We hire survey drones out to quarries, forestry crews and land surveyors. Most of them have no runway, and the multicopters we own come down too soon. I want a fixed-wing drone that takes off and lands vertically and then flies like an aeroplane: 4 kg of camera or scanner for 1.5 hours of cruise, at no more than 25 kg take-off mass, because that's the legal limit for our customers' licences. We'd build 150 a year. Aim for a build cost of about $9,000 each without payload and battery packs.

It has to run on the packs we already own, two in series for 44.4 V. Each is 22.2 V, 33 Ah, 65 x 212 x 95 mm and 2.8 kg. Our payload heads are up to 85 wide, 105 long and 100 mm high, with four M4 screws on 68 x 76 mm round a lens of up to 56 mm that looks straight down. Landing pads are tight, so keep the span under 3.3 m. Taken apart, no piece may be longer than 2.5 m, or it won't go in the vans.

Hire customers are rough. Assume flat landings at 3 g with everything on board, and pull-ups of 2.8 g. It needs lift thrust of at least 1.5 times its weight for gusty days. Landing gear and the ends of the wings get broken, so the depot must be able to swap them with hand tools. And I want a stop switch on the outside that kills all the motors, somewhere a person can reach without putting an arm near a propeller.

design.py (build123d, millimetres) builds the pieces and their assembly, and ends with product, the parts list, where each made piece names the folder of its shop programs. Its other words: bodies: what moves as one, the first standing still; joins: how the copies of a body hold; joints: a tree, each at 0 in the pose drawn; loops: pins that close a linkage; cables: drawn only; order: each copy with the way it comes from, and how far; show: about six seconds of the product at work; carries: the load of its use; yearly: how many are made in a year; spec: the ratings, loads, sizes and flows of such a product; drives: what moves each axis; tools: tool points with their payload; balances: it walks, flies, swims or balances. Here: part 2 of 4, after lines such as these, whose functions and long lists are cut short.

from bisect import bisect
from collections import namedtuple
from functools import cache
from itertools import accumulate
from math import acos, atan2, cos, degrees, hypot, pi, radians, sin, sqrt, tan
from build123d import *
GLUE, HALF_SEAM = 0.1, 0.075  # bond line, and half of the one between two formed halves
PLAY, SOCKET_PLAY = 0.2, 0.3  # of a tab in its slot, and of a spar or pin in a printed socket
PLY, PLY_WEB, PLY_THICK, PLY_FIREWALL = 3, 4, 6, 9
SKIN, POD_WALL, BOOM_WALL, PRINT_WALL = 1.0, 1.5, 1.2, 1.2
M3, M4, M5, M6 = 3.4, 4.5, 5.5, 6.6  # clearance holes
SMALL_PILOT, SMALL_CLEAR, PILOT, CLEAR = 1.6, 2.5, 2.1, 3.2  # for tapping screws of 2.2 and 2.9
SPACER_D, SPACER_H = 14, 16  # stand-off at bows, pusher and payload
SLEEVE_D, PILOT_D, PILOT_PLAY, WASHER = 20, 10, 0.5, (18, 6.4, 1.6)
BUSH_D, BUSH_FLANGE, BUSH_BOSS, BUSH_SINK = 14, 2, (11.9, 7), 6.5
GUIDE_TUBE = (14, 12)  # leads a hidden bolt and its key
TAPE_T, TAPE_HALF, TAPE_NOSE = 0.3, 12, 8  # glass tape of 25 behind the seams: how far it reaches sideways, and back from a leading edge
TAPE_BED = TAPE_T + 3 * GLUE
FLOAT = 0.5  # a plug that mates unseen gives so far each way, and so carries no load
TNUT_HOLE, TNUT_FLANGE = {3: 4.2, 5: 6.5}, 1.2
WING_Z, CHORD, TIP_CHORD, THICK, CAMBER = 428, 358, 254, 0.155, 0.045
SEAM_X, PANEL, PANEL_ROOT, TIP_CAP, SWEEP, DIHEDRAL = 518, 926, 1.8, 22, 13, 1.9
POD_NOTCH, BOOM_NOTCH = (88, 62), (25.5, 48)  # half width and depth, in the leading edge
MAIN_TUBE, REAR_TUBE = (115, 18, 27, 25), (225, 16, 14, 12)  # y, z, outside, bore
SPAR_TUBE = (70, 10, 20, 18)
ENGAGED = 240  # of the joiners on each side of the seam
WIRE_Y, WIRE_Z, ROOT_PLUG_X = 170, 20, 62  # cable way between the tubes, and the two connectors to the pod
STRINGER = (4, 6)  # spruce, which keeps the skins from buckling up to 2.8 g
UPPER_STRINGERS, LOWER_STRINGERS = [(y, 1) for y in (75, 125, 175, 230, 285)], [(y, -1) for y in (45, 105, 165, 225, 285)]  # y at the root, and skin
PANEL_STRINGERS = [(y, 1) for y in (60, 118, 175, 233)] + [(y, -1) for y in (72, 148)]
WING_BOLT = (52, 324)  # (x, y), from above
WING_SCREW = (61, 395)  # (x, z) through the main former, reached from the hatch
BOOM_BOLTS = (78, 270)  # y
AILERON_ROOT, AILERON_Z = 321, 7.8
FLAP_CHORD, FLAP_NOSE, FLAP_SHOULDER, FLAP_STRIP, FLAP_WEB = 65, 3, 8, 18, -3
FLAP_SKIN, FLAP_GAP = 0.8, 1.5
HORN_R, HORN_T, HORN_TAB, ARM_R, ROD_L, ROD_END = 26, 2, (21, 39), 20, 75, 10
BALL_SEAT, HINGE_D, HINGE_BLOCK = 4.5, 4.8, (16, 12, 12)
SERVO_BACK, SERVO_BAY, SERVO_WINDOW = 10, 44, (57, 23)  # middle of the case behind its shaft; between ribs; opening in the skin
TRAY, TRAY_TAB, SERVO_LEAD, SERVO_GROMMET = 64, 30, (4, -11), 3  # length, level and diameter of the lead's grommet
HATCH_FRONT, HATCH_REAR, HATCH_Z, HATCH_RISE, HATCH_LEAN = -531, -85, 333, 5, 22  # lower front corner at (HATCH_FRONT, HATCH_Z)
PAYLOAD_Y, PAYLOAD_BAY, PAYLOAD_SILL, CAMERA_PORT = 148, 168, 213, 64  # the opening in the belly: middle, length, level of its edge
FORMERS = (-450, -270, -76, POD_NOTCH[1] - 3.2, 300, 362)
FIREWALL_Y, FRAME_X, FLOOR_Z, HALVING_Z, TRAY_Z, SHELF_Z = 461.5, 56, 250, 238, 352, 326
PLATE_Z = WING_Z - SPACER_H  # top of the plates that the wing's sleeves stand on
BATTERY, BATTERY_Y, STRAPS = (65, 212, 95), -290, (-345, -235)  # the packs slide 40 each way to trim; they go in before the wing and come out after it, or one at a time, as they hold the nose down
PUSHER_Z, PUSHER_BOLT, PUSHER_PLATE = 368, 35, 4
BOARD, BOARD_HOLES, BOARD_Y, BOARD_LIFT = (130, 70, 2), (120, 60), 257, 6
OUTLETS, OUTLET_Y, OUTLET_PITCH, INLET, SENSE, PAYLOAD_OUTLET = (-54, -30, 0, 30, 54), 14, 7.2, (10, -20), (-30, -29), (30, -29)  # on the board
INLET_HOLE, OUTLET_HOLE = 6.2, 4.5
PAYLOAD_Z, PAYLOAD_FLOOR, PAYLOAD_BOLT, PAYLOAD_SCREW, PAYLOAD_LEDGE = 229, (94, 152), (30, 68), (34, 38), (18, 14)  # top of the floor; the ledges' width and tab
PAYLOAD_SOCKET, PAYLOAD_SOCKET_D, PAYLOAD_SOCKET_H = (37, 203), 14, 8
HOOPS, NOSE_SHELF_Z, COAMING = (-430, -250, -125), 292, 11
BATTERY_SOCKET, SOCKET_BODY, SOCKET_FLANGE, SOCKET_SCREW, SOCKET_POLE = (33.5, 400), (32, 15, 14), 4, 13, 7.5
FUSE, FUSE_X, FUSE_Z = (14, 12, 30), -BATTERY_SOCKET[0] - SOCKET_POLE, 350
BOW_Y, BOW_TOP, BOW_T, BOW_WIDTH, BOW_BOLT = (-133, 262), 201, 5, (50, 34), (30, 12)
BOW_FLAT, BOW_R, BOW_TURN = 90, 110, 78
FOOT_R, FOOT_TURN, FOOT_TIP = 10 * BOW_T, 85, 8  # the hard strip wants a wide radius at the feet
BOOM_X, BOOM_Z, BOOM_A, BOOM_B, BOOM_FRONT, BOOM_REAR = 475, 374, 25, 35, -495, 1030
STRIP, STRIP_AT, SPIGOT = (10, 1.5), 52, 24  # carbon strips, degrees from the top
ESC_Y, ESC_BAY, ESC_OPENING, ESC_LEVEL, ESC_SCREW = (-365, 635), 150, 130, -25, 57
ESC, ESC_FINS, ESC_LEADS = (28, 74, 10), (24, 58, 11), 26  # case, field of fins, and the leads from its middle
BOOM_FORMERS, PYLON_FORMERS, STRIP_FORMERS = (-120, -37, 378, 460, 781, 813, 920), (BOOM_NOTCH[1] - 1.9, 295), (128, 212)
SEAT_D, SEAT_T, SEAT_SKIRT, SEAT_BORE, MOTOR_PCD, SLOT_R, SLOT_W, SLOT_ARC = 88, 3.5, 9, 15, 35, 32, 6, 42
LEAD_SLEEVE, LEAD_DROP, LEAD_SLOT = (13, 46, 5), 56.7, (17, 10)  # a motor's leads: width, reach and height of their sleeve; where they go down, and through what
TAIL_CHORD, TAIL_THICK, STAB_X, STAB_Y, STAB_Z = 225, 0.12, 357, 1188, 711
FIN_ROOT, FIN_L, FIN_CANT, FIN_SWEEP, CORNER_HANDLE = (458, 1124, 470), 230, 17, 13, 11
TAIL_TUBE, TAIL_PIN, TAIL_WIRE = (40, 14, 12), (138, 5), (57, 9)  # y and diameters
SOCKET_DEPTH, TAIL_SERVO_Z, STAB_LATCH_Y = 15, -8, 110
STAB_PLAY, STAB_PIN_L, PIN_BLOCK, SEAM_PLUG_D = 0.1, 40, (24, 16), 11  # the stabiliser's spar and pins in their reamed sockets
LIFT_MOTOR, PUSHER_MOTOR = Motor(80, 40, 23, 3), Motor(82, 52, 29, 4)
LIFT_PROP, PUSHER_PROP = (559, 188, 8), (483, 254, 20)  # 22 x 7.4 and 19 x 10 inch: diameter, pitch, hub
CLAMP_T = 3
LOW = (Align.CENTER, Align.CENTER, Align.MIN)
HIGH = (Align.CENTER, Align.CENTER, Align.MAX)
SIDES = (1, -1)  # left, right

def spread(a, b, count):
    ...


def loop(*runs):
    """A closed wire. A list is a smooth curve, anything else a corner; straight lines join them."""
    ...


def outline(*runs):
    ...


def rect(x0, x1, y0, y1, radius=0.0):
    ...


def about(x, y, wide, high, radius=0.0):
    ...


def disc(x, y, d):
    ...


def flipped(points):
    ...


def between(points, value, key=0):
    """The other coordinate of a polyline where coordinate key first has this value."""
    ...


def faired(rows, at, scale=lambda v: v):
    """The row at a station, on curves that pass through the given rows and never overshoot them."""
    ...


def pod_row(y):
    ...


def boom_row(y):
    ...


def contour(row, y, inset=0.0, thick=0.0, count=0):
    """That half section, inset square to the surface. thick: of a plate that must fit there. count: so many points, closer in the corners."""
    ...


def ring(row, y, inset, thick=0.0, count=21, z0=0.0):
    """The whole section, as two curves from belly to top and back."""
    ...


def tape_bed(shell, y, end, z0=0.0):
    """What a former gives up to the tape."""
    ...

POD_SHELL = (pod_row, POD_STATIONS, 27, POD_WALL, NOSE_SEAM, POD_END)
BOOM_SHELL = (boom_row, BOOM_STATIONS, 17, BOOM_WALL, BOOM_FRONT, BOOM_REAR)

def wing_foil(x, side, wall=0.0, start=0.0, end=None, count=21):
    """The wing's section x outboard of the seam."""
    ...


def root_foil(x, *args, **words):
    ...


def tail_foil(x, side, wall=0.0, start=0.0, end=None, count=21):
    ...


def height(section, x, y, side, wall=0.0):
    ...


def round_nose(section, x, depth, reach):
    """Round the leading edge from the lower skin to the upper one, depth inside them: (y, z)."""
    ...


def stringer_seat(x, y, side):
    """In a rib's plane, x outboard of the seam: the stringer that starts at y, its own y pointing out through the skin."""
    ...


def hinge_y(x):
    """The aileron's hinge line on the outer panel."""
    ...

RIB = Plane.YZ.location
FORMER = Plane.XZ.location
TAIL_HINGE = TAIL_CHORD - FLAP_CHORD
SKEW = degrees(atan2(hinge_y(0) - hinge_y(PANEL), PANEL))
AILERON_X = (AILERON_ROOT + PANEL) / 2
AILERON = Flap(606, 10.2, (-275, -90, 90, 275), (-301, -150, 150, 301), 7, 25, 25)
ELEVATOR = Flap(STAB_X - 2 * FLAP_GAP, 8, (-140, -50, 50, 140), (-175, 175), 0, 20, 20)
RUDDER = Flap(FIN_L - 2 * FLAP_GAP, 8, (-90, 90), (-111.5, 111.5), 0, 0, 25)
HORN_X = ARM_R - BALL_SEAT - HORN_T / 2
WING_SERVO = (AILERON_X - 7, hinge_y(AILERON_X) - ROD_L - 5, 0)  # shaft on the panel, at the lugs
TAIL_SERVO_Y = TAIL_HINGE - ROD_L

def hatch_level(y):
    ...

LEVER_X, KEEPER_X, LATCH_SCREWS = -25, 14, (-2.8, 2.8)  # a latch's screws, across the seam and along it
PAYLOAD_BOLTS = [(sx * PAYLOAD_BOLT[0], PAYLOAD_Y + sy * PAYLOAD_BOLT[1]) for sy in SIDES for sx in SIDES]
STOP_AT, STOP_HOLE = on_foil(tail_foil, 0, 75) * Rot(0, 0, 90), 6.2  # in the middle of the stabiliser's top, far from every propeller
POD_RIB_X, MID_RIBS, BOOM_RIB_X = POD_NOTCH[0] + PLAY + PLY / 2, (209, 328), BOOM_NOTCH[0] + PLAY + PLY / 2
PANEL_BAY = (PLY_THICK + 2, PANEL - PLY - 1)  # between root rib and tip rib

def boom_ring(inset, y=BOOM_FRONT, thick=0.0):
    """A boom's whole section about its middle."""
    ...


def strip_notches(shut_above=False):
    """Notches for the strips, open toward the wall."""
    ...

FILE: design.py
def bow_runs():
    """Lengths along the flat strip from its middle: top, shoulder, leg, foot, tip."""
    turn = radians(BOW_TURN)
    leg = (BOW_TOP - (BOW_R + BOW_T) * (1 - cos(turn)) - (FOOT_R + BOW_T) + FOOT_R * cos(turn)) / sin(turn)
    return BOW_FLAT, turn * (BOW_R + BOW_T / 2), leg, radians(FOOT_TURN) * (FOOT_R + BOW_T / 2), FOOT_TIP


def make_bow():
    top, _, leg, _, tip = bow_runs()
    with BuildPart() as bow:
        with BuildSketch(Plane.XZ):
            with BuildLine() as middle:
                flat = Line((0, BOW_TOP - BOW_T / 2), (top, BOW_TOP - BOW_T / 2))
                shoulder = JernArc(flat @ 1, flat % 1, BOW_R + BOW_T / 2, -BOW_TURN)
                straight = Line(shoulder @ 1, shoulder @ 1 + shoulder % 1 * leg)
                foot = JernArc(straight @ 1, straight % 1, FOOT_R + BOW_T / 2, FOOT_TURN)
                Line(foot @ 1, foot @ 1 + foot % 1 * tip)
            trace(middle.line, BOW_T)
        extrude(amount=BOW_WIDTH[0] / 2, both=True)
        knee, ankle = straight @ 0, straight @ 1
        with BuildSketch(Plane((knee.X, 0, knee.Y), (cos(radians(BOW_TURN)), 0, -sin(radians(BOW_TURN))), (sin(radians(BOW_TURN)), 0, cos(radians(BOW_TURN))))):
            Polygon((0, BOW_WIDTH[0] / 2), (leg, BOW_WIDTH[1] / 2), (leg + 60, BOW_WIDTH[1] / 2), (leg + 60, BOW_WIDTH[0]), (0, BOW_WIDTH[0]), align=None)
            mirror(about=Plane.XZ)
        extrude(amount=80, both=True, mode=Mode.SUBTRACT)
        mirror(about=Plane.YZ)
        with Locations((0, 0, BOW_TOP)):
            with GridLocations(2 * BOW_BOLT[0], 2 * BOW_BOLT[1], 2, 2):
                Hole(M5 / 2, 2 * BOW_T)
    return bow.part


# ---------------------------------------------------------------- cut plates

def plate(thick, shapes, cuts=(), keep=None):
    """A flat piece about z = 0: the shapes, within keep, less the cuts."""
    with BuildPart() as part:
        with BuildSketch():
            add(shapes)
            if keep:
                add(keep, mode=Mode.INTERSECT)
            if cuts:
                add(list(cuts), mode=Mode.SUBTRACT)
        extrude(amount=thick / 2, both=True)
    return part.part


def slot(x, y, wide, high):
    return about(x, y, wide + PLAY, high + PLAY)


def bush_hole(x, y):
    return disc(x, y, BUSH_D + GLUE)


def pod_ring(y, thick, inset=POD_WALL + GLUE):
    return outline(*ring(pod_row, y, inset, thick, 27))


def opening(y, z0, z1, rim=15):
    """A window in a pod former, a rim's width from the shell."""
    side = contour(pod_row, y, rim)
    run = [(between(side, z, 1), z) for z in spread(z0, z1, 7)]
    return outline(run, flipped(run))


def halvings():
    return [rect(s * FRAME_X - (PLY_WEB + PLAY) / 2, s * FRAME_X + (PLY_WEB + PLAY) / 2, 0, HALVING_Z) for s in SIDES]


def tab_slots(z, thick, places, wide=TRAY_TAB):
    return [slot(x, z + thick / 2, wide, thick) for x in places]


def under_coaming(y):
    return rect(-150, 150, 0, hatch_level(y - PLY / 2) - PLY - GLUE)


TRAY_TABS = (-50, 50)


def make_nose_former():
    y = FORMERS[0]
    holes = [about(x, 312, 44, 22, 8) for x in (-52, 0, 52)] + [about(0, 266, 90, 28, 10)]
    return plate(PLY, pod_ring(y, PLY), [*halvings(), *holes, *tab_slots(NOSE_SHELF_Z, PLY, (0,)), tape_bed(POD_SHELL, y, -1)], under_coaming(y))


def make_bay_former():
    y = FORMERS[1]
    return plate(PLY, pod_ring(y, PLY), [*halvings(), opening(y, FLOOR_Z, 380), tape_bed(POD_SHELL, y, -1)], under_coaming(y))


SOCKET_SCREWS = [(sx * BATTERY_SOCKET[0], BATTERY_SOCKET[1] + sz * SOCKET_SCREW) for sx in SIDES for sz in SIDES]


def make_hatch_former():
    """It carries the battery sockets, the regulator's fuse on a tongue, and the mouths of the wing screws' guides."""
    y, (x, z) = FORMERS[2], BATTERY_SOCKET
    holes = [hole for s in SIDES for hole in (slot(s * x, z, *SOCKET_BODY[:2]), disc(s * WING_SCREW[0], WING_SCREW[1], GUIDE_TUBE[0] + GLUE))]
    way_in = opening(y, FLOOR_Z, 380) - rect(FUSE_X - 8, FUSE_X + 8, FUSE_Z - 2, 400, 4)
    return plate(PLY, pod_ring(y, PLY), [*halvings(), way_in, *holes, *(disc(x, z, TNUT_HOLE[3]) for x, z in SOCKET_SCREWS), tape_bed(POD_SHELL, y, -1)])


def make_main_former():
    y, (x, z) = FORMERS[3], WING_SCREW
    holes = [rect(-75, 75, TRAY_Z + PLY, TRAY_Z + 24, 6), about(0, 432, 110, 30, 12), *(bush_hole(s * x, z) for s in SIDES)]
    return plate(PLY_THICK, pod_ring(y, PLY_THICK), [*halvings(), opening(y, FLOOR_Z, TRAY_Z - 10), *holes, *tab_slots(TRAY_Z, PLY, TRAY_TABS)])


def make_rear_former():
    y = FORMERS[4]
    cuts = [*halvings(), opening(y, FLOOR_Z, TRAY_Z - 10), about(0, 380, 130, 36, 12), *tab_slots(TRAY_Z, PLY, TRAY_TABS), *tab_slots(PLATE_Z - PLY_THICK, PLY_THICK, TRAY_TABS)]
    return plate(PLY, pod_ring(y, PLY), cuts + [tape_bed(POD_SHELL, y, -1)], rect(-150, 150, 0, PLATE_Z + 8))


def make_tail_former():
    y = FORMERS[5]
    cuts = [opening(y, 256, SHELF_Z - 8), opening(y, SHELF_Z + 9, 396), *tab_slots(SHELF_Z, PLY, (0,)), *tab_slots(PLATE_Z - PLY_THICK, PLY_THICK, TRAY_TABS)]
    return plate(PLY, pod_ring(y, PLY), cuts + [tape_bed(POD_SHELL, y, -1)])


PUSHER_BOLTS = [(sx * PUSHER_BOLT, sz * PUSHER_BOLT) for sx in SIDES for sz in SIDES]


def make_firewall():
    cuts = [about(0, PUSHER_Z + 6, 44, 74, 16), about(LEAD_DROP, PUSHER_Z, 12, 22, 5), *(disc(x, PUSHER_Z + z, TNUT_HOLE[5]) for x, z in PUSHER_BOLTS), slot(0, SHELF_Z + 12, TRAY_TAB, 24), about(-LEAD_DROP, PUSHER_Z, 12, 22, 5)]
    return plate(PLY_FIREWALL, pod_ring(FIREWALL_Y, PLY_FIREWALL), cuts)


def former_thick(k):
    return PLY_THICK if k == 3 else PLY


LEG_PLATE_Z, LEG_PLATE_T = BOW_TOP + SPACER_H, PLY_FIREWALL
LEG_PLATE_L = 2 * (FORMERS[4] - PLY / 2 - GLUE - BOW_Y[1])  # the rear plate reaches the rear former and is bonded to it


def make_keel_frame():
    """One of the two lengthwise frames: (y, z)."""
    front, rear = FORMERS[0] - 9, FORMERS[4] + 9
    belly = [(y, between(contour(pod_row, y, POD_WALL + GLUE), FRAME_X + PLY_WEB / 2)) for y in spread(front, rear, 24)]
    cuts = [rect(y - (former_thick(k) + PLAY) / 2, y + (former_thick(k) + PLAY) / 2, HALVING_Z, 300) for k, y in enumerate(FORMERS[:5])]
    cuts += [rect(y - (TRAY_TAB + PLAY) / 2, y + (TRAY_TAB + PLAY) / 2, 0, LEG_PLATE_Z + LEG_PLATE_T + GLUE) for y in BOW_Y]
    cuts += [about(y, FLOOR_Z, 24, 5) for y in STRAPS]
    cuts += [about(y, 233, 46, 16, 7.5) for y in (-325, -205, -38, 20, PAYLOAD_Y)]
    cuts += [slot(PAYLOAD_Y + s * PAYLOAD_BOLT[1], PAYLOAD_Z + PLY_THICK / 2, PAYLOAD_LEDGE[1], PLY_THICK) for s in SIDES]
    return plate(PLY_WEB, outline(belly, (rear, FLOOR_Z), (front, FLOOR_Z)), cuts)


def make_leg_plate():
    half = FRAME_X - PLY_WEB / 2
    holes = [disc(sx * BOW_BOLT[0], sy * BOW_BOLT[1], TNUT_HOLE[5]) for sx in SIDES for sy in SIDES]
    return plate(LEG_PLATE_T, [about(0, 0, 2 * half, LEG_PLATE_L), about(0, 0, 2 * (half + PLY_WEB), TRAY_TAB)], holes)


def make_battery_tray():
    """Behind the packs it carries the autopilot, and in the neck the radios and their supplies."""
    front, rear = FORMERS[0] + PLY / 2, 25
    slots = [about(s * (BATTERY[0] + 1), y, 4, 20.4) for s in SIDES for y in STRAPS]
    windows = [about(s * 27, y, 42, 70, 10) for s in SIDES for y in (-398, -290, -183)]
    side = [(64, front), (74, front + 50), (74, -110), (80, -90), (80, rear)]
    return plate(PLY, outline(*side, *flipped(side)), slots + windows)


def make_payload_floor():
    """The payload is screwed to it on the bench, 4 x M4 round the lens, and the two go up through the belly."""
    screws = [disc(sx * PAYLOAD_SCREW[0], PAYLOAD_Y + sy * PAYLOAD_SCREW[1], M4) for sx in SIDES for sy in SIDES]
    return plate(PLY_THICK, about(0, PAYLOAD_Y, *PAYLOAD_FLOOR, 8), [disc(0, PAYLOAD_Y, CAMERA_PORT), *screws, *(disc(x, y, M5) for x, y in PAYLOAD_BOLTS)])


def make_payload_ledge():
    half = FRAME_X - PLY_WEB / 2
    shape = [about(0, 0, 2 * half, PAYLOAD_LEDGE[0]), about(0, 0, 2 * (half + PLY_WEB), PAYLOAD_LEDGE[1])]
    return plate(PLY_THICK, shape, [disc(s * PAYLOAD_BOLT[0], 0, TNUT_HOLE[5]) for s in SIDES])


def tabbed(half, front, rear, tabs, ahead, behind, wide=TRAY_TAB):
    """A plate between two formers, with tabs into them."""
    return [rect(-half, half, front, rear)] + [rect(x - wide / 2, x + wide / 2, front - ahead, rear + behind) for x in tabs]


BOARD_SCREWS = [(sx * BOARD_HOLES[0] / 2, sy * BOARD_HOLES[1] / 2) for sx in SIDES for sy in SIDES]


def make_avionics_tray():
    shape = tabbed(78, FORMERS[3] + PLY_THICK / 2, FORMERS[4] - PLY / 2, TRAY_TABS, PLY_THICK, PLY)
    windows = [about(0, BOARD_Y, 90, 46, 10), *(about(s * 46, 130, 36, 90, 10) for s in SIDES)]
    return plate(PLY, shape, [*windows, disc(*PAYLOAD_SOCKET, PAYLOAD_SOCKET_D + GLUE), *(disc(x, BOARD_Y + y, TNUT_HOLE[3]) for x, y in BOARD_SCREWS)])


def make_root_deck():
    """Bonded to both halves under the saddle, it carries the two plugs that the wing is set down on."""
    side = [(between(contour(pod_row, y, POD_WALL + GLUE), PLATE_Z, 1), y) for y in spread(WIRE_Y - 42, WIRE_Y + 42, 5)]
    return plate(PLY_THICK, outline(side, flipped(side)), [cut for s in SIDES for cut in connector_cuts(s * ROOT_PLUG_X)])


def make_saddle_plate():
    shape = tabbed(70, FORMERS[4] + PLY / 2, FORMERS[5] - PLY / 2, TRAY_TABS, PLY, PLY)
    return plate(PLY_THICK, shape, [about(0, 331, 60, 30, 10), *(bush_hole(s * WING_BOLT[0], WING_BOLT[1]) for s in SIDES)])


def make_tail_shelf():
    return plate(PLY, tabbed(22, FORMERS[5] + PLY / 2, FIREWALL_Y - PLY_FIREWALL / 2, (0,), PLY, PLY_FIREWALL))


def make_nose_shelf():
    front, rear = -555, FORMERS[0] - PLY / 2
    side = [(between(contour(pod_row, y, POD_WALL + GLUE), NOSE_SHELF_Z, 1), y) for y in spread(front, rear, 7)]
    return plate(PLY, [outline(side, flipped(side)), rect(-TRAY_TAB / 2, TRAY_TAB / 2, rear - 1, rear + PLY)], [about(s * 52, -480, 26, 36, 10) for s in SIDES])


def rim_half(y):
    """Half the pod's inside width at the hatch's lower edge."""
    return between(contour(pod_row, y, POD_WALL + 1.5 * GLUE), hatch_level(y), 1)


def make_coaming():
    """The rim under the hatch, in the hatch's plane."""
    along = lambda y: (y - HATCH_FRONT) / cos(radians(HATCH_RISE))
    rear = FORMERS[2] - PLY / 2 - 0.3
    outer = [(rim_half(y), along(y)) for y in spread(HATCH_FRONT - 4, rear, 18)]
    inner = [(rim_half(y) - COAMING, along(y)) for y in spread(HATCH_FRONT + 14, rear, 18)]
    return plate(PLY, outline(outer, inner[::-1], flipped(inner)[::-1], flipped(outer)))


def roof(y):
    return contour(pod_row, y, POD_WALL + 2 * GLUE)[-1][1]


def hatch_hoop(y):
    """It stands on the coaming, and its toes reach inside."""
    foot, toe = hatch_level(y + PLY / 2) + GLUE, min(rim_half(y - PLY), rim_half(y + PLY)) - COAMING - 0.5
    keep = outline((-150, foot), (-toe, foot), (1 - toe, foot - 6), (toe - 1, foot - 6), (toe, foot), (150, foot), (150, 500), (-150, 500))
    return plate(PLY, pod_ring(y, PLY), [pod_ring(y, 0, 19), rect(-(PLY + PLAY) / 2, (PLY + PLAY) / 2, roof(y) - 7, 500)], keep)


def make_front_hoop():
    return hatch_hoop(HOOPS[0])


def make_middle_hoop():
    return hatch_hoop(HOOPS[1])


def make_rear_hoop():
    return hatch_hoop(HOOPS[2])


def make_hatch_spine():
    """It backs the hatch's seam; its front end is the tongue that goes under the nose."""
    top = [(y, roof(y)) for y in spread(HATCH_FRONT - 27, HATCH_REAR - 10, 22)]
    return plate(PLY, outline(top, [(y, z - 13) for y, z in reversed(top)]), [rect(y - (PLY + PLAY) / 2, y + (PLY + PLAY) / 2, 0, roof(y) - 7) for y in HOOPS])


def make_latch_pad():
    return plate(PLY_THICK, about(0, 0, 11, 16, 2), [disc(0, y, SMALL_PILOT) for y in LATCH_SCREWS])


def make_switch_pad():
    return plate(PLY, about(0, 0, 14, 32, 3), [disc(0, 0, STOP_HOLE)])


AUTOPILOT, AUTOPILOT_Y, PAD_T = (95, 45, 27), -112, 3


def make_damping_pad():
    return plate(PAD_T, about(0, 0, *AUTOPILOT[:2], 4), [about(0, 0, 65, 21, 4)])


def make_pusher_plate():
    arms = [about(0, 0, 2 * hypot(PUSHER_BOLT, PUSHER_BOLT) + 16, 16, 7.9).rotate(Axis.Z, a) for a in (45, -45)]
    holes = [disc(x, y, M5) for x, y in PUSHER_BOLTS] + [disc(x, y, M4) for x, y in MOTOR_SCREWS] + [disc(0, 0, SEAT_BORE)]
    return plate(PUSHER_PLATE, [disc(0, 0, 52), *arms], holes)


def on_circle(d, angles=range(45, 360, 90)):
    return [(d / 2 * cos(radians(a)), d / 2 * sin(radians(a))) for a in angles]


MOTOR_SCREWS = on_circle(MOTOR_PCD)


def make_spacer():
    with BuildPart() as sleeve:
        Cylinder(SPACER_D / 2, SPACER_H, align=LOW)
        chamfer(sleeve.edges().filter_by(GeomType.CIRCLE), 0.5)
        Hole(M6 / 2)
    return sleeve.part


def make_crush_sleeve():
    """One end is bonded into the plywood, flush with its far face; the thinner one is the pilot that finds the bush."""
    with BuildPart() as sleeve:
        Cylinder(SLEEVE_D / 2, SPACER_H)
        Cylinder((PILOT_D - GLUE) / 2, SPACER_H / 2 + PLY_THICK, align=HIGH)
        Cylinder((PILOT_D - PILOT_PLAY) / 2, SPACER_H / 2 + PLY_THICK, align=LOW)
        ends = sleeve.edges().filter_by(GeomType.CIRCLE).group_by(Axis.Z)
        chamfer(ends[0] + ends[-1], 0.5)
        Hole(M6 / 2)
    return sleeve.part


BUSH_L = PLY_THICK + BUSH_FLANGE + BUSH_BOSS[1]


def bush(bore, sink=0.0):
    """z = 0 is the end of its barrel, flush with the plywood; the flange lies on the far face."""
    with BuildPart() as part:
        Cylinder(BUSH_D / 2, PLY_THICK, align=LOW)
        Cylinder(BUSH_BOSS[0] / 2, BUSH_L, align=LOW)
        with Locations((0, 0, PLY_THICK)):
            Cylinder(SLEEVE_D / 2, BUSH_FLANGE, align=LOW)
        ends = part.edges().filter_by(GeomType.CIRCLE).group_by(Axis.Z)
        chamfer(ends[0] + ends[-1], 0.5)
        Hole(bore / 2)
        if sink:
            Cylinder(PILOT_D / 2, sink, align=LOW, mode=Mode.SUBTRACT)
            Cone(PILOT_D / 2 + 0.5, PILOT_D / 2, 0.5, align=LOW, mode=Mode.SUBTRACT)
    return part.part


def make_threaded_bush():
    return bush(6, BUSH_SINK)


def make_plain_bush():
    return bush(M6)


def make_distribution_board():
    with BuildPart() as board:
        with BuildSketch():
            RectangleRounded(*BOARD[:2], 4)
            with Locations(BOARD_SCREWS):
                Circle(1.6, mode=Mode.SUBTRACT)
            with Locations([(s * INLET[0], INLET[1]) for s in SIDES]):
                Circle(INLET_HOLE / 2, mode=Mode.SUBTRACT)
            with Locations([(x + s * OUTLET_PITCH / 2, OUTLET_Y) for x in OUTLETS for s in SIDES]):
                Circle(OUTLET_HOLE / 2, mode=Mode.SUBTRACT)
        extrude(amount=BOARD[2])
    return board.part


def foil_face(section, x, end, taped=False):
    """A rib's outline inside the skins, cut off at y = end. taped: its nose gives room to the seam's tape."""
    start = section(x, 1)[0][0] + TAPE_NOSE + 0.5 if taped else 0
    upper, lower = (section(x, side, -GLUE, start, end, 17) for side in SIDES)
    upper[-1], lower[-1] = (end, upper[-1][1]), (end, lower[-1][1])
    if taped:
        return outline(round_nose(section, x, TAPE_BED, TAPE_NOSE + 0.5), upper, lower[::-1])
    upper[0] = lower[0] = (upper[0][0], 0)
    return outline(upper, lower[::-1])


def lightening(section, x, *bays, rim=7):
    faces = [outline(*((y, height(section, x, y, side) - side * rim) for y, side in ((a, -1), (b, -1), (b, 1), (a, 1)))) for a, b in bays]
    return [face.fillet_2d(3, face.vertices()) for face in faces]


def notched(x, stringers, *bays):
    """A wing rib's notches for its stringers, and the lightening holes, which keep clear of them."""
    seats, (wide, deep) = [stringer_seat(x, *row) for row in stringers], STRINGER
    holes = [hole.cut(*(seat * disc(0, -deep / 2, 3 * deep) for seat in seats)) for hole in lightening(wing_foil, x, *bays)]
    return holes + [seat * rect(-wide / 2 - PLAY, wide / 2 + PLAY, -deep - GLUE, 3) for seat in seats]


def tube_holes(drop=0.0, play=GLUE):
    return [disc(y, z - drop, d + play) for y, z, d, _ in (MAIN_TUBE, REAR_TUBE)]


RIB_END, WEB_TAB = CHORD - 16, (4, 22)
POD_WEB_Y, BOOM_WEB_Y = FORMERS[3] + PLY_THICK, BOOM_NOTCH[1] + GLUE + PLY / 2
BOLT_PLATE = (128, 336, (152, 250, 305))  # from, to, tabs
HARD_POINTS = ((60, 96, (78,)), (128, 288, (152, 268)))


def centre_rib(cuts, thick=PLY, taped=False):
    return plate(thick, foil_face(root_foil, 0, RIB_END, taped), tube_holes() + cuts)


def wire_slot():
    return about(WIRE_Y, WIRE_Z, 60, 20, 8)


def make_pod_rib():
    tabs = [slot(y, PLY_THICK / 2, 20, PLY_THICK) for y in BOLT_PLATE[2]]
    return centre_rib([wire_slot(), slot(POD_WEB_Y, sum(WEB_TAB) / 2, PLY_THICK, WEB_TAB[1] - WEB_TAB[0]), *tabs, *notched(0, UPPER_STRINGERS)])


def make_centre_rib():
    return centre_rib(notched(0, UPPER_STRINGERS + LOWER_STRINGERS, (20, 92), (138, 208), (242, 274)), taped=True)


def make_boom_rib():
    tabs = [slot(y, PLY_THICK / 2, 20, PLY_THICK) for *_, places in HARD_POINTS for y in places]
    return centre_rib([wire_slot(), slot(BOOM_WEB_Y, sum(WEB_TAB) / 2, PLY, WEB_TAB[1] - WEB_TAB[0]), *tabs, *lightening(root_foil, 0, (16, 40))])


def make_end_rib():
    return centre_rib([disc(WIRE_Y, WIRE_Z, TAIL_WIRE[1]), *lightening(root_foil, 0, (20, 92), (242, 280))], thick=PLY_THICK)


def notch_web(half, y, thick):
    top = height(root_foil, 0, y - thick / 2, 1, -GLUE)
    return [rect(-half, half, -3, top), rect(-half - PLY, half + PLY, *WEB_TAB)]


def make_pod_web():
    """It closes the notch, and hangs down behind the main former for the two wing screws."""
    x, z = WING_SCREW[0], WING_SCREW[1] - WING_Z
    shape = notch_web(POD_RIB_X - PLY / 2, POD_WEB_Y, PLY_THICK) + [rect(-x - 16, x + 16, z - 15, 10, 8)]
    return plate(PLY_THICK, shape, [about(0, 2, 76, 44, 16), *(bush_hole(s * x, z) for s in SIDES)])

def make_boom_web():
    return plate(PLY, notch_web(BOOM_RIB_X - PLY / 2, BOOM_WEB_Y, PLY))


def make_bolt_plate():
    """Tabbed into both pod ribs, it takes the rear wing bolts and the sockets for the pod's plugs."""
    (front, rear, tabs), half = BOLT_PLATE, POD_RIB_X - PLY / 2
    shape = [rect(-half, half, front, rear)] + [about(0, y, 2 * (half + PLY), 20) for y in tabs]
    cuts = [cut for s in SIDES for cut in (*connector_cuts(s * ROOT_PLUG_X), disc(s * WING_BOLT[0], WING_BOLT[1], PILOT_D))]
    return plate(PLY_THICK, shape, [*cuts, rect(-42, 42, front + 18, 208, 12), rect(-70, 70, 222, 288, 20)])


CONNECTOR_BODY, CONNECTOR_SCREWS = (13, 58), (-34, 34)
SOCKET_PAD = (22, 82)


def connector_cuts(x=0.0):
    return [slot(x, WIRE_Y, *(size + 2 * FLOAT for size in CONNECTOR_BODY)), *(disc(x, WIRE_Y + y, SMALL_PILOT) for y in CONNECTOR_SCREWS)]


def make_socket_pad():
    """It sets a wing socket down, so that its plug is home when the crush sleeves seat."""
    return plate(PLY, about(0, 0, *SOCKET_PAD, 3), [slot(0, 0, *CONNECTOR_BODY), *(disc(0, y, SMALL_PILOT) for y in CONNECTOR_SCREWS)])


def hard_point(k, cuts=()):
    (front, rear, tabs), half = HARD_POINTS[k], BOOM_RIB_X - PLY / 2
    shape = [rect(-half, half, front, rear)] + [about(0, y, 2 * (half + PLY), 20) for y in tabs]
    return plate(PLY_THICK, shape, [bush_hole(0, BOOM_BOLTS[k]), *cuts])


def make_front_hard_point():
    return hard_point(0)


def make_rear_hard_point():
    return hard_point(1, connector_cuts() + [about(0, 233, 28, 38, 10)])


def make_root_rib():
    """It stands upright against the centre wing."""
    cuts = [*tube_holes(), disc(SPAR_TUBE[0], SPAR_TUBE[1] + 0.1, SPAR_TUBE[2] + 0.4), disc(WIRE_Y, WIRE_Z, SEAM_PLUG_D), *lightening(wing_foil, 0, (20, 52), (242, 280))]
    return plate(PLY_THICK, foil_face(wing_foil, PLY_THICK + 3, RIB_END).moved(Pos(0, 0.1)), cuts)


def web_face(x):
    """The front face of the aileron's web."""
    return hinge_y(x) + (FLAP_WEB - PLY_WEB) / cos(radians(SKEW))


BAY_RIB, WEB_RIB, AILERON_TAB = (SERVO_BAY + PLY) / 2, 2, 10  # the aileron's web has a tab through rib C
# x on the panel, and its lightening holes
PANEL_RIBS = ((120, ((22, 52), (144, 208), (242, 272))), (244, ((24, 52), (138, 208))), (AILERON_ROOT - 5, ((24, 52), (88, 160), (168, 244))),
              (460, ((26, 52), (88, 155), (163, 222))), (WING_SERVO[0] - BAY_RIB, ((28, 52), (88, 136))), (WING_SERVO[0] + BAY_RIB, ((28, 52), (88, 136))),
              (780, ((30, 52), (88, 135), (143, 190))), (PANEL - PLY / 2, ((88, 128), (136, 176))))


def tray_slot(y, z):
    return slot(y + SERVO_BACK, z + PLY_THICK / 2, TRAY_TAB, PLY_THICK)


def panel_rib(k):
    x, bays = PANEL_RIBS[k]
    outer, inside = x + PLY / 2, x < PANEL_BAY[1]
    cuts = [disc(*SPAR_TUBE[:2], SPAR_TUBE[2] + GLUE), *(notched(x, PANEL_STRINGERS, *bays) if inside else lightening(wing_foil, x, *bays))]
    if x < ENGAGED + 10:
        cuts += tube_holes(x * tan(radians(DIHEDRAL)), 0.3)
    if abs(x - WING_SERVO[0]) < SERVO_BAY:
        cuts.append(tray_slot(*WING_SERVO[1:]))
    if k == WEB_RIB:
        cuts.append(slot(web_face(x) + PLY_WEB / 2, AILERON_Z, PLY_WEB + 0.4, AILERON_TAB))
    if x < AILERON_ROOT:
        return plate(PLY, foil_face(wing_foil, outer, hinge_y(x) + FLAP_CHORD - 16, True), cuts)
    end = web_face(outer)
    return plate(PLY, [foil_face(wing_foil, outer, end, inside), rect(end - 1, end + PLY_WEB, AILERON_Z - 2.5, AILERON_Z + 2.5)], cuts)


def make_panel_rib_a():
    return panel_rib(0)


def make_panel_rib_b():
    return panel_rib(1)


def make_panel_rib_c():
    return panel_rib(2)


def make_panel_rib_d():
    return panel_rib(3)


def make_panel_rib_e():
    return panel_rib(4)


def make_panel_rib_f():
    return panel_rib(5)


def make_panel_rib_g():
    return panel_rib(6)


def make_panel_rib_h():
    return panel_rib(7)


def rear_web(shape, ribs, hinges, play=PLAY):
    return plate(PLY_WEB, shape, [about(x, 0, PLY + play, 5 + PLAY) for x in ribs] + [disc(x, 0, HINGE_D) for x in hinges])


def along_hinge(x):
    """Where a panel rib meets the web, along the hinge from the aileron's middle."""
    return (x - AILERON_X - (FLAP_WEB - PLY_WEB / 2) * sin(radians(SKEW))) / cos(radians(SKEW))


def make_aileron_web():
    """It tapers with the wing and is bonded to both skins, and so closes the torsion box along the aileron."""
    rib = PANEL_RIBS[WEB_RIB][0]
    root, tip = rib + PLY / 2 + 0.25, PANEL - 0.25
    corners = [(along_hinge(x), height(wing_foil, x, web_face(x) + PLY_WEB, side, -GLUE / 2) - AILERON_Z) for x, side in ((root, -1), (tip, -1), (tip, 1), (root, 1))]
    tab = rect(along_hinge(rib - PLY / 2), along_hinge(root) + 1, -AILERON_TAB / 2, AILERON_TAB / 2)
    return rear_web([outline(*corners), tab], [along_hinge(x) for x, _ in PANEL_RIBS[WEB_RIB + 1:]], AILERON.hinges, 0.6)


TAIL_WEB = TAIL_HINGE + FLAP_WEB - PLY_WEB
STAB_RIBS, FIN_RIBS = STAB_X - PLY / 2, FIN_L / 2 - PLY / 2


def tail_rib(cuts, taped=False):
    shape = [foil_face(tail_foil, 0, TAIL_WEB, taped), rect(TAIL_WEB - 1, TAIL_WEB + PLY_WEB, -2.5, 2.5)]
    return plate(PLY, shape, [disc(TAIL_TUBE[0], 0, TAIL_TUBE[1] + GLUE), disc(TAIL_WIRE[0], 0, TAIL_WIRE[1]), *cuts])


def make_tail_end_rib():
    return tail_rib([disc(TAIL_PIN[0], 0, TAIL_PIN[1] + GLUE), about(97, 0, 54, 11, 5)])


def make_tail_bay_rib():
    return tail_rib([tray_slot(TAIL_SERVO_Y, TAIL_SERVO_Z)], True)


def tail_web(half, ribs, hinges):
    high = height(tail_foil, 0, TAIL_WEB + PLY_WEB, 1, -GLUE / 2)
    return rear_web(rect(-half, half, -high, high), ribs, hinges)


def make_stabiliser_web():
    middle = STAB_X / 2
    return tail_web(STAB_X, [s * x for s in SIDES for x in (middle - BAY_RIB, middle + BAY_RIB, STAB_RIBS)], [s * (middle + x) for s in SIDES for x in ELEVATOR.hinges])


def make_fin_web():
    return tail_web(FIN_L / 2, [s * x for s in SIDES for x in (BAY_RIB, FIN_RIBS)], RUDDER.hinges)


SERVO_SCREWS = [(SERVO_BACK + sx * 24, sy * 5) for sx in SIDES for sy in SIDES]  # standard servo, 48 x 10


def make_servo_tray():
    """The notch lets the servo's grommet pass, with the lead bent up behind it."""
    shape = [about(SERVO_BACK, 0, TRAY, SERVO_BAY), about(SERVO_BACK, 0, TRAY_TAB, SERVO_BAY + 2 * PLY)]
    notch = about(SERVO_BACK - 20, 0, 2 * (SERVO_LEAD[0] + 4), SERVO_GROMMET + PLAY, 1)
    return plate(PLY_THICK, shape, [about(SERVO_BACK, 0, 40.6, 20.6), notch, *(disc(x, y, SMALL_PILOT) for x, y in SERVO_SCREWS)])


LEDGE_Z, LEDGE_TAB, LEDGE_L = ESC_LEVEL + 1, 10, 24


def make_boom_former():
    beds = [tape_bed(BOOM_SHELL, BOOM_FRONT, end, BOOM_Z) for end in SIDES]
    return plate(PLY, boom_ring(BOOM_WALL + GLUE), [*strip_notches(), *beds, about(0, 3.5, 24, 33, 9), slot(0, LEDGE_Z + PLY_THICK / 2, LEDGE_TAB, PLY_THICK)])


def pylon_former(y, top):
    cuts = [*strip_notches(True), tape_bed(BOOM_SHELL, y, -1, BOOM_Z), about(0, -1, 24, 44, 9), slot(0, PLATE_Z - BOOM_Z - PLY_THICK / 2, 24, PLY_THICK)]
    return plate(PLY, boom_ring(BOOM_WALL + GLUE, y, PLY), cuts, rect(-40, 40, -50, top - BOOM_Z))


def make_front_pylon_former():
    return pylon_former(PYLON_FORMERS[0], WING_Z + 60)


def make_rear_pylon_former():
    return pylon_former(PYLON_FORMERS[1], PLATE_Z + 8)


def make_strip_former():
    """Under the pylon plate, it holds the upper strips against buckling."""
    return pylon_former(STRIP_FORMERS[1], PLATE_Z - PLY_THICK)


def make_pylon_plate():
    """Bonded to both halves along its edges, it takes the bolts' load and closes the boom under the wing."""
    front, rear = PYLON_FORMERS[0] + PLY / 2, PYLON_FORMERS[1] - PLY / 2
    side = [(between(contour(boom_row, y, BOOM_WALL + GLUE), PLATE_Z, 1), y) for y in spread(front, rear, 7)]
    shape = [outline(side, flipped(side)), rect(-12, 12, front - PLY, rear + PLY)]
    return plate(PLY_THICK, shape, [*connector_cuts(), *(disc(0, y, PILOT_D) for y in BOOM_BOLTS), about(0, 108, 24, 30, 10), about(0, 235, 24, 36, 10)])


def make_cover_ledge():
    """Origin at its screw; the tab is toward +y."""
    back = (ESC_BAY - PLY) / 2 - ESC_SCREW
    return plate(PLY_THICK, [rect(-10, 10, back - LEDGE_L, back), rect(-LEDGE_TAB / 2, LEDGE_TAB / 2, 0, back + PLY)], [disc(0, 0, PILOT)])


ESC_Z, COVER_SEAT = ESC_LEVEL - 0.4, LEDGE_Z - 6


def make_controller_cover():
    """It fills the opening in the boom's belly. The speed controller lies on it, with its fins through the window in the rotor's wash."""
    long = ESC_OPENING - 0.8
    with BuildPart() as cover:
        with BuildSketch(Plane.XZ):
            add(boom_ring(0))
        extrude(amount=long, both=True)
        with BuildSketch(Plane.YZ):
            add(rect(-long / 2, long / 2, -60, ESC_Z, 3))
        extrude(amount=BOOM_A + 5, both=True, mode=Mode.INTERSECT)
        with BuildSketch(*(Plane.XZ.offset(s * (ESC[1] / 2 + 7)) for s in SIDES)):
            add(boom_ring(PRINT_WALL + 0.2))
        extrude(amount=7, both=True, mode=Mode.SUBTRACT)
        with Locations([(0, s * ESC_SCREW, COVER_SEAT) for s in SIDES]):
            Cylinder(5, LEDGE_Z - COVER_SEAT, align=LOW)
            Cylinder(CLEAR / 2, 10, align=LOW, mode=Mode.SUBTRACT)
            Cylinder(3.2, 10, align=HIGH, mode=Mode.SUBTRACT)
        Box(ESC_FINS[0] + 1, ESC_FINS[1] + 1, 2 * BOOM_B + 2, mode=Mode.SUBTRACT)
    return cover.part


# ---------------------------------------------------------------- control surfaces: x along the hinge, y aft

def flap_inside(flap, y):
    """Half the height between the skins."""
    return flap.half - FLAP_SKIN + (GLUE / 2 - flap.half + FLAP_SKIN) * (y - FLAP_SHOULDER) / (FLAP_CHORD - FLAP_SHOULDER)


def flap_taper(flap):
    return degrees(atan2(flap_inside(flap, FLAP_SHOULDER) - GLUE / 2, FLAP_CHORD - FLAP_SHOULDER))


def strip_section(flap):
    side = [(FLAP_NOSE, 3), (FLAP_SHOULDER, flap_inside(flap, FLAP_SHOULDER)), (FLAP_STRIP, flap_inside(flap, FLAP_STRIP))]
    return side + [(y, -z) for y, z in reversed(side)]


def nose_strip(flap):
    with BuildPart() as strip:
        with BuildSketch(Plane.YZ):
            Polygon(*strip_section(flap)[::-1], align=None)
        extrude(amount=flap.length / 2, both=True)
        with Locations([Pos(x, FLAP_NOSE, 0) * FORMER for x in flap.hinges]):
            Hole(HINGE_D / 2, FLAP_STRIP)
    return strip.part


def flap_skin(flap, slotted=False):
    """From the shoulder aft; the slot takes the horn."""
    wide = (FLAP_CHORD - FLAP_SHOULDER) / cos(radians(flap_taper(flap)))
    horn = rect(HORN_X - (HORN_T + PLAY) / 2, HORN_X + (HORN_T + PLAY) / 2, HORN_TAB[0] - FLAP_SHOULDER - 0.2, HORN_TAB[1] - FLAP_SHOULDER + 0.9)
    return plate(FLAP_SKIN, rect(-flap.length / 2, flap.length / 2, 0, wide), [horn] * slotted)


def flap_rib(flap):
    ys = (FLAP_STRIP, FLAP_CHORD - 9)
    return plate(PLY, outline(*((y, side * (flap_inside(flap, y) - GLUE / 2)) for y, side in zip(ys + ys[::-1], (-1, -1, 1, 1)))))


def horn(flap):
    """Its tab passes the lower skin and is bonded between two ribs."""
    a, b = HORN_TAB
    root = lambda y: -flap_inside(flap, y) - FLAP_SKIN - 0.2
    arm = outline((a, flap_inside(flap, a) - GLUE / 2), (a, root(a)), (a - 6, root(a - 6)), (-3.6, -HORN_R + 3.4), (2, -HORN_R - 4.5), (b + 4, root(b + 4) - 2),
                  (b + 4, root(b + 4)), (b, root(b)), (b, flap_inside(flap, b) - GLUE / 2))
    return plate(HORN_T, [arm, disc(0, -HORN_R, 10.4)], [disc(0, -HORN_R, 3.2)])


def make_aileron_nose():
    return nose_strip(AILERON)


def make_aileron_plain_skin():
    return flap_skin(AILERON)


def make_aileron_slotted_skin():
    return flap_skin(AILERON, True)


def make_elevator_nose():
    return nose_strip(ELEVATOR)


def make_elevator_plain_skin():
    return flap_skin(ELEVATOR)


def make_elevator_slotted_skin():
    return flap_skin(ELEVATOR, True)


def make_rudder_nose():
    return nose_strip(RUDDER)


def make_rudder_plain_skin():
    return flap_skin(RUDDER)


def make_rudder_slotted_skin():
    return flap_skin(RUDDER, True)


def make_aileron_rib():
    return flap_rib(AILERON)


def make_tail_flap_rib():
    return flap_rib(RUDDER)


def make_aileron_horn():
    return horn(AILERON)


def make_tail_horn():
    return horn(RUDDER)


# ---------------------------------------------------------------- bought parts

def screw(d, length, head, high, top=None, drive=None):
    """Origin under the head. top: across the crown of a domed head. drive: across the flats of a hex socket; without, a cross recess."""
    crown = [(head / 2, 0.2 * high), (0.42 * head, 0.6 * high), (top / 2, high)] if top else [(head / 2, 0.9 * high), (0.45 * head, high)]
    tip = [(0.38 * d, -length), (d / 2, 0.12 * d - length)] if d == int(d) else [(0.2, -length), (d / 2, 0.8 * d - length)]
    with BuildPart() as part:
        with BuildSketch(Plane.XZ):
            Polygon((0, -length), *tip, (d / 2, 0), (head / 2, 0), *crown, (0, high), align=None)
        revolve(axis=Axis.Z)
        with BuildSketch(Plane.XY.offset(high)):
            if drive:
                RegularPolygon(drive / 2, 6, major_radius=False)
            else:
                Rectangle(0.5 * head, 0.13 * head)
                Rectangle(0.13 * head, 0.5 * head)
        extrude(amount=-0.55 * high, mode=Mode.SUBTRACT)
    return part.part


def tube(outside, bore, length):
    with BuildPart() as part:
        with BuildSketch():
            Circle(outside / 2)
            Circle(bore / 2, mode=Mode.SUBTRACT)
        extrude(amount=length)
    return part.part


def t_nut(d, flange, barrel):
    # Without the four prongs that are driven into the plywood
    with BuildPart() as nut:
        Cylinder(flange / 2, TNUT_FLANGE, align=LOW)
        Cylinder(TNUT_HOLE[d] / 2, barrel, align=HIGH)
        Hole(d / 2)
    return nut.part


# Carbon tubes: outside, bore, length
TUBES = {"Main tube": (*MAIN_TUBE[2:], 2 * SEAM_X), "Rear tube": (*REAR_TUBE[2:], 2 * SEAM_X),
         "Main sleeve": (*MAIN_TUBE[2:], ENGAGED + 10), "Rear sleeve": (*REAR_TUBE[2:], ENGAGED + 10),
         "Main joiner": (MAIN_TUBE[3] - PLAY, 22, 2 * ENGAGED), "Rear joiner": (REAR_TUBE[3] - PLAY, 10, 2 * ENGAGED),
         "Panel spar": (*SPAR_TUBE[2:], PANEL - 1), "Stabiliser spar": (TAIL_TUBE[1] - STAB_PLAY, TAIL_TUBE[2], 2 * (STAB_X + SOCKET_DEPTH)), "Fin spar": (*TAIL_TUBE[1:], FIN_L + 2 * SOCKET_DEPTH)}


def make_main_bolt():
    return screw(6, 40, 10.5, 3.3, 5.2, 4)


def make_wing_screw():
    return screw(6, 30, 10.5, 3.3, 5.2, 4)


def make_bow_bolt():
    return screw(5, 30, 9.5, 2.75, 4.2, 3)


def make_motor_screw():
    return screw(4, 10, 7.6, 2.2, 3.4, 2.5)


def make_button_screw():
    return screw(3, 8, 5.7, 1.65, 2.7, 2)


def make_lift_propeller_screw():
    return screw(3, 16, 5.5, 3, drive=2.5)


def make_pusher_propeller_screw():
    return screw(4, 30, 7, 4, drive=3)


def make_arm_screw():
    return screw(3, 12, 5.5, 3, drive=2.5)


def make_horn_screw():
    return screw(3, 14, 5.5, 3, drive=2.5)


def make_board_screw():
    return screw(3, 12, 5.6, 2.4, 3.2)


def make_small_screw():
    return screw(2.2, 9.5, 4.2, 1.8, 2.8)


def make_connector_screw():
    return screw(2.2, 6.5, 4.2, 1.8, 2.8)


def make_cover_screw():
    return screw(2.9, 13, 5.5, 2.4, 3.6)


def make_washer_m6():
    return tube(*WASHER)


GUIDE_L = {"Boom": 64, "Wing": 132}


def make_boom_guide():
    return tube(*GUIDE_TUBE, GUIDE_L["Boom"])


def make_wing_guide():
    return tube(*GUIDE_TUBE, GUIDE_L["Wing"])


def make_board_spacer():
    return tube(7, 3.2, BOARD_LIFT)


def make_tee_nut_m3():
    return t_nut(3, 10, 3)


def make_tee_nut_m5():
    return t_nut(5, 15, 6)


def make_main_tube():
    return tube(*TUBES["Main tube"])


def make_rear_tube():
    return tube(*TUBES["Rear tube"])


def make_main_sleeve():
    return tube(*TUBES["Main sleeve"])


def make_rear_sleeve():
    return tube(*TUBES["Rear sleeve"])


def make_main_joiner():
    return tube(*TUBES["Main joiner"])


def make_rear_joiner():
    return tube(*TUBES["Rear joiner"])


def make_panel_spar():
    return tube(*TUBES["Panel spar"])


def make_stabiliser_spar():
    return tube(*TUBES["Stabiliser spar"])


def make_fin_spar():
    return tube(*TUBES["Fin spar"])


def hex_nut(d, flats, high, collar=0.0):
    with BuildPart() as nut:
        with BuildSketch():
            RegularPolygon(flats / 2, 6, major_radius=False)
        extrude(amount=high)
        Cylinder(0.45 * flats, high + collar, align=LOW)
        Hole(d / 2)
    return nut.part


def make_lock_nut():
    return hex_nut(3, 5.5, 2.4, 1.6)


def make_jam_nut():
    return hex_nut(3, 5.5, 2.4)


def make_pushrod():
    with BuildPart() as rod:
        Cylinder(1.5, ROD_L - 2 * ROD_END, align=HIGH)
    return rod.part


def dowel(length):
    with BuildPart() as pin:
        Cylinder(TAIL_PIN[1] / 2, length, align=LOW)
        chamfer(pin.edges().filter_by(GeomType.CIRCLE), 0.5)
    return pin.part


def make_tail_pin():
    return dowel(20)


def make_stabiliser_pin():
    return dowel(STAB_PIN_L)


def make_boom_strip():
    with BuildPart() as strip:
        Box(*STRIP, BOOM_REAR - BOOM_FRONT - 1, align=LOW)
    return strip.part


SHAFT, BEARING, TEETH = 10, (22, 6), 24
TOOTH, AIR_GAP, MAGNET, FLUX_RING = 3.4, 0.5, 1.8, 1.7  # width of a tooth; from its tip outward: gap, magnet, and the steel ring behind it


def core(motor):
    """Radius, bottom and top of the laminations."""
    return motor.d / 2 - 2 - FLUX_RING - MAGNET - AIR_GAP, 11, motor.height - 13


def stator(motor):
    """Its three leads leave the base through a sleeve, along x."""
    # The aluminium base and the core, a stack of insulated electrical steel of 0.2, are one piece
    (r, low, high), (wide, reach, tall) = core(motor), LEAD_SLEEVE
    with BuildPart() as part:
        Cylinder(motor.d / 2 - 1, 5, align=LOW)
        with PolarLocations(motor.d / 2 - 1, 24):
            Box(4, 4, 3, align=LOW, mode=Mode.SUBTRACT)
        with BuildSketch(Plane.YZ.offset(reach)):
            with Locations((0, tall / 2)):
                SlotOverall(wide, tall - 0.4)
        extrude(amount=-12)
        Cylinder(21.5, 8, align=LOW)
        Cylinder(BEARING[0] / 2 + 2, high + 2, align=LOW)
        with BuildSketch(Plane.XY.offset(low)):
            Circle(r)
            Circle(r - 1.5, mode=Mode.SUBTRACT)
            with PolarLocations(r, TEETH, 180 / TEETH):
                Rectangle(5, 1.6, mode=Mode.SUBTRACT)
            with PolarLocations(r / 2 + 4, TEETH):
                Rectangle(r - 10, TOOTH)
            Circle(22.5)
        extrude(amount=high - low)
        Hole(BEARING[0] / 2 - 2)
        with Locations((0, 0, 0), (0, 0, high + 2)):
            Cylinder(BEARING[0] / 2, 2 * BEARING[1] + 4, mode=Mode.SUBTRACT)
        with Locations(MOTOR_SCREWS):
            Cylinder(2, 7, align=LOW, mode=Mode.SUBTRACT)
    return part.part


def windings(motor):
    r, low, high = core(motor)
    with BuildPart() as coils:
        with BuildSketch(*[Rot(0, 0, k * 360 / TEETH) * Pos(22.8, 0, 0) * RIB for k in range(TEETH)]):
            with Locations((0, (low + high) / 2)):
                RectangleRounded(5.6, high - low + 4, 2)
                Rectangle(TOOTH + 0.1, high - low + 0.1, mode=Mode.SUBTRACT)
        extrude(amount=r - 24.8)
        with BuildSketch(Plane.XY.offset(low - 2.6)):
            Circle(28)
            Circle(25, mode=Mode.SUBTRACT)
        extrude(amount=1.2)
    return coils.part


def bell(motor):
    r, h = motor.d / 2, motor.height
    with BuildPart() as part:
        with BuildSketch(Plane.XZ):
            Polygon((0, 0.5), (SHAFT / 2 + 1.5, 0.5), (SHAFT / 2 + 1.5, 1.9), (SHAFT / 2, 1.9), (SHAFT / 2, h - 12.9), (SHAFT / 2 + 1.5, h - 12.9), (SHAFT / 2 + 1.5, h - 10),
                    (18, h - 10), (18, h - 4), (r - 6, h - 4), (r - 2, h - 9), (r - 2, 6), (r, 6), (r, h - 9), (r - 2.5, h - 3), (r - 3.5, h - 2), (18, h - 2), (17.5, h),
                    (motor.screw * 3 - 7, h), (motor.screw * 3 - 7, h + 6), (0, h + 6), align=None)
        revolve(axis=Axis.Z)
        with Locations((0, 0, h - 6.2)):
            with PolarLocations(r - 2, 12):
                Box(12, 15, 3.6, mode=Mode.SUBTRACT)
        with BuildSketch(Plane.XY.offset(h)):
            with PolarLocations(12, 4, 15):
                SlotOverall(7, 3)
            with PolarLocations(12, 4, -15):
                SlotOverall(7, 3)
        extrude(amount=-1.5, mode=Mode.SUBTRACT)
        with Locations([(x, y, h) for x, y in on_circle(motor.pcd)]):
            Hole(motor.screw / 2, 8.5)
    return part.part


def magnets(motor):
    # The magnets and their steel ring are one piece
    r, low, high = core(motor)
    with BuildPart() as poles:
        with BuildSketch(Plane.XY.offset(low - 1)):
            Circle(motor.d / 2 - 2)
            Circle(r + AIR_GAP, mode=Mode.SUBTRACT)
            with PolarLocations(r + AIR_GAP, 28):
                Rectangle(2 * MAGNET, 1.2, mode=Mode.SUBTRACT)
        extrude(amount=high - low + 2)
    return poles.part


def bearing(motor):
    with BuildPart() as rings:
        Cylinder(BEARING[0] / 2, BEARING[1], align=LOW)
        Hole(SHAFT / 2 + 0.02)
        with BuildSketch(Plane.XY, Plane.XY.offset(BEARING[1])):
            Circle(9.3)
            Circle(6.9, mode=Mode.SUBTRACT)
        extrude(amount=0.4, both=True, mode=Mode.SUBTRACT)
    return rings.part


def make_lift_stator():
    return stator(LIFT_MOTOR)


def make_lift_windings():
    return windings(LIFT_MOTOR)


def make_lift_bearing():
    return bearing(LIFT_MOTOR)


def make_lift_bell():
    return bell(LIFT_MOTOR)


def make_lift_magnets():
    return magnets(LIFT_MOTOR)


def make_pusher_stator():
    return stator(PUSHER_MOTOR)


def make_pusher_windings():
    return windings(PUSHER_MOTOR)


def make_pusher_bearing():
    return bearing(PUSHER_MOTOR)


def make_pusher_bell():
    return bell(PUSHER_MOTOR)


def make_pusher_magnets():
    return magnets(PUSHER_MOTOR)


def propeller(size, motor, hand, pull, hub_d, rows):
    """Two blades along y on z = 0. Turned about hand * z, they draw toward pull * z. rows: part of the radius, chord, thickness."""
    across, pitch, hub = size

    def section(part, chord, thick):
        r = part * across / 2
        twist = min(atan2(pitch, 2 * pi * r), radians(23) * min(max(part - 0.06, 0) / 0.2, 1))
        points = []
        for side in SIDES:
            us = [(1 - cos(t)) / 2 for t in spread(0, pi, 7)]
            flat = [((u - 0.45) * chord, side * thick * sqrt(u * (1 - u)) * (1.25 - 0.6 * u) + min(part, 0.2) * 0.6 * chord * u * (1 - u)) for u in us]
            points.append([(hand * (x * cos(twist) + z * sin(twist)), r, hub / 2 + pull * (z * cos(twist) - x * sin(twist))) for x, z in flat][::side])
        return loop(*points)

    with BuildPart() as prop:
        Cylinder(hub_d / 2, hub, align=LOW)
        with PolarLocations(0, 2):
            add(Solid.make_loft([section(part, *faired(rows, part)) for part in (0.03, 0.09, 0.16, 0.24, 0.33, 0.44, 0.56, 0.68, 0.79, 0.88, 0.94, 0.98, 1)]))
        Hole(motor.screw * 3 - 7 + 0.05)
        with Locations(on_circle(motor.pcd)):
            Hole(motor.screw / 2 + 0.1)
    return prop.part


LIFT_BLADE = ((0, 22, 6.5), (0.12, 23, 6), (0.3, 50, 5), (0.5, 47, 4), (0.8, 31, 2.6), (0.95, 20, 1.8), (1, 9, 1))
PUSHER_BLADE = ((0, 28, 15), (0.14, 27, 14), (0.45, 39, 7.5), (0.7, 35, 5), (0.93, 20, 2.8), (1, 9, 1.4))


def make_lift_propeller_ccw():
    return propeller(LIFT_PROP, LIFT_MOTOR, 1, 1, 32, LIFT_BLADE)


def make_lift_propeller_cw():
    return propeller(LIFT_PROP, LIFT_MOTOR, -1, 1, 32, LIFT_BLADE)


def make_pusher_propeller():
    """The backs of its blades face the motor, so that it pushes."""
    return propeller(PUSHER_PROP, PUSHER_MOTOR, 1, -1, 44, PUSHER_BLADE)


def clamp_plate(motor):
    with BuildPart() as clamp:
        Cylinder(motor.pcd / 2 + motor.screw + 1, CLAMP_T, align=LOW)
        chamfer(clamp.edges().sort_by(Axis.Z)[-1], 0.5)
        Hole(2)
        with Locations(on_circle(motor.pcd)):
            Hole(motor.screw / 2 + 0.1)
    return clamp.part


def make_lift_clamp():
    return clamp_plate(LIFT_MOTOR)


def make_pusher_clamp():
    return clamp_plate(PUSHER_MOTOR)


LUG_T, ARM_TOP, ARM_T = 2.5, 15, 4.5


def make_servo_case():
    """Origin on the shaft, under the lugs."""
    with BuildPart() as case:
        with BuildSketch(Plane.XY.offset(-17)):
            add(about(SERVO_BACK, 0, 40, 20, 1.5))
        extrude(amount=25)
        chamfer(case.edges().group_by(Axis.Z)[-1], 1)
        with BuildSketch():
            add(about(SERVO_BACK, 0, 54, 18, 2))
            with Locations(SERVO_SCREWS):
                Circle(SMALL_CLEAR / 2, mode=Mode.SUBTRACT)
        extrude(amount=LUG_T)
        with BuildSketch(Plane.XZ):
            Polygon((SERVO_BACK - 26, LUG_T), (SERVO_BACK + 26, LUG_T), (SERVO_BACK + 19, 6), (SERVO_BACK - 19, 6), align=None)
        extrude(amount=0.6, both=True)
        with BuildSketch(Plane.XY.offset(-14.5), Plane.XY.offset(-5)):
            add(about(SERVO_BACK, 0, 42, 22))
            add(about(SERVO_BACK, 0, 39.4, 19.4, 1.2), mode=Mode.SUBTRACT)
        extrude(amount=0.3, mode=Mode.SUBTRACT)
        with Locations(Pos(SERVO_BACK - 20, 0, SERVO_LEAD[1]) * RIB):
            Cone(1.3, SERVO_GROMMET / 2, SERVO_LEAD[0], align=HIGH)
        Cylinder(7, 9.5, align=LOW)
        with Locations((0, 0, 9.5)):
            Hole(3, 8)
    return case.part


def make_servo_output():
    """The 25-tooth shaft with its arm along x."""
    with BuildPart() as output:
        with BuildSketch(Plane.XY.offset(ARM_TOP)):
            Circle(6)
            Polygon((0, -5), (ARM_R, -3.5), (ARM_R, 3.5), (0, 5), align=None)
            with Locations((ARM_R, 0)):
                Circle(3.6)
                Circle(1.5, mode=Mode.SUBTRACT)
        extrude(amount=-ARM_T)
        with Locations((0, 0, 1.6)):
            Cylinder(2.97, ARM_TOP, align=LOW)
    return output.part


BALL_TOP, EYE_L = 2.8, 20


def make_link_ball():
    with BuildPart() as ball:
        Sphere(3.5)
        split(bisect_by=Plane.XY.offset(BALL_TOP), keep=Keep.BOTTOM)
        Cylinder(2.3, BALL_SEAT, align=HIGH)
        Hole(1.55)
    return ball.part


def make_link_eye():
    with BuildPart() as eye:
        Cylinder(5.2, 3.4)
        with Locations(Pos(6.5, 0, 0) * Rot(0, 90, 0)):
            Cylinder(2.7, EYE_L - 6.5, align=LOW)
            Box(3.4, 4.4, 3, align=HIGH)
        Sphere(3.55, mode=Mode.SUBTRACT)
        with Locations(Pos(EYE_L, 0, 0) * Rot(0, 90, 0)):
            Hole(1.5, 11.5)
    return eye.part


def hinge_shank(way):
    """Along y, with four barbs."""
    r, neck = HINGE_D / 2 - 0.05, 2.9
    barbs = [corner for k in range(4) for corner in ((r, 3.4 + 2.9 * k), (r - 0.5, 5.2 + 2.9 * k), (r, 5.2 + 2.9 * k))]
    side = [(0, 0), (r, 0), *barbs[:-1], (r - 0.8, 15), (0, 15)]
    return Solid.revolve(outline(*((x, way * (neck + y)) for x, y in side)), 360, Axis.Y)


def make_hinge_fork():
    """The fixed half of a hinge point, with the pin."""
    with BuildPart() as fork:
        with BuildSketch(Plane.YZ):
            Circle(2.6)
            Rectangle(4, 2.6, align=(Align.MAX, Align.CENTER))
        extrude(amount=1.9, both=True)
        Box(1.6, 5.6, 6, mode=Mode.SUBTRACT)
        Cylinder(0.7, 3.8, rotation=(0, 90, 0))
        add(hinge_shank(-1))
    return fork.part


def make_hinge_eye():
    with BuildPart() as eye:
        with BuildSketch(Plane.YZ):
            Circle(2.6)
            Rectangle(4, 2.6, align=(Align.MIN, Align.CENTER))
            Circle(0.73, mode=Mode.SUBTRACT)
        extrude(amount=0.75, both=True)
        add(hinge_shank(1))
    return eye.part


LOOP_PIVOT, LOOP_L, HOOK = (6, 0, 4.2), 29.4, (-3.6, 0, 2.6)
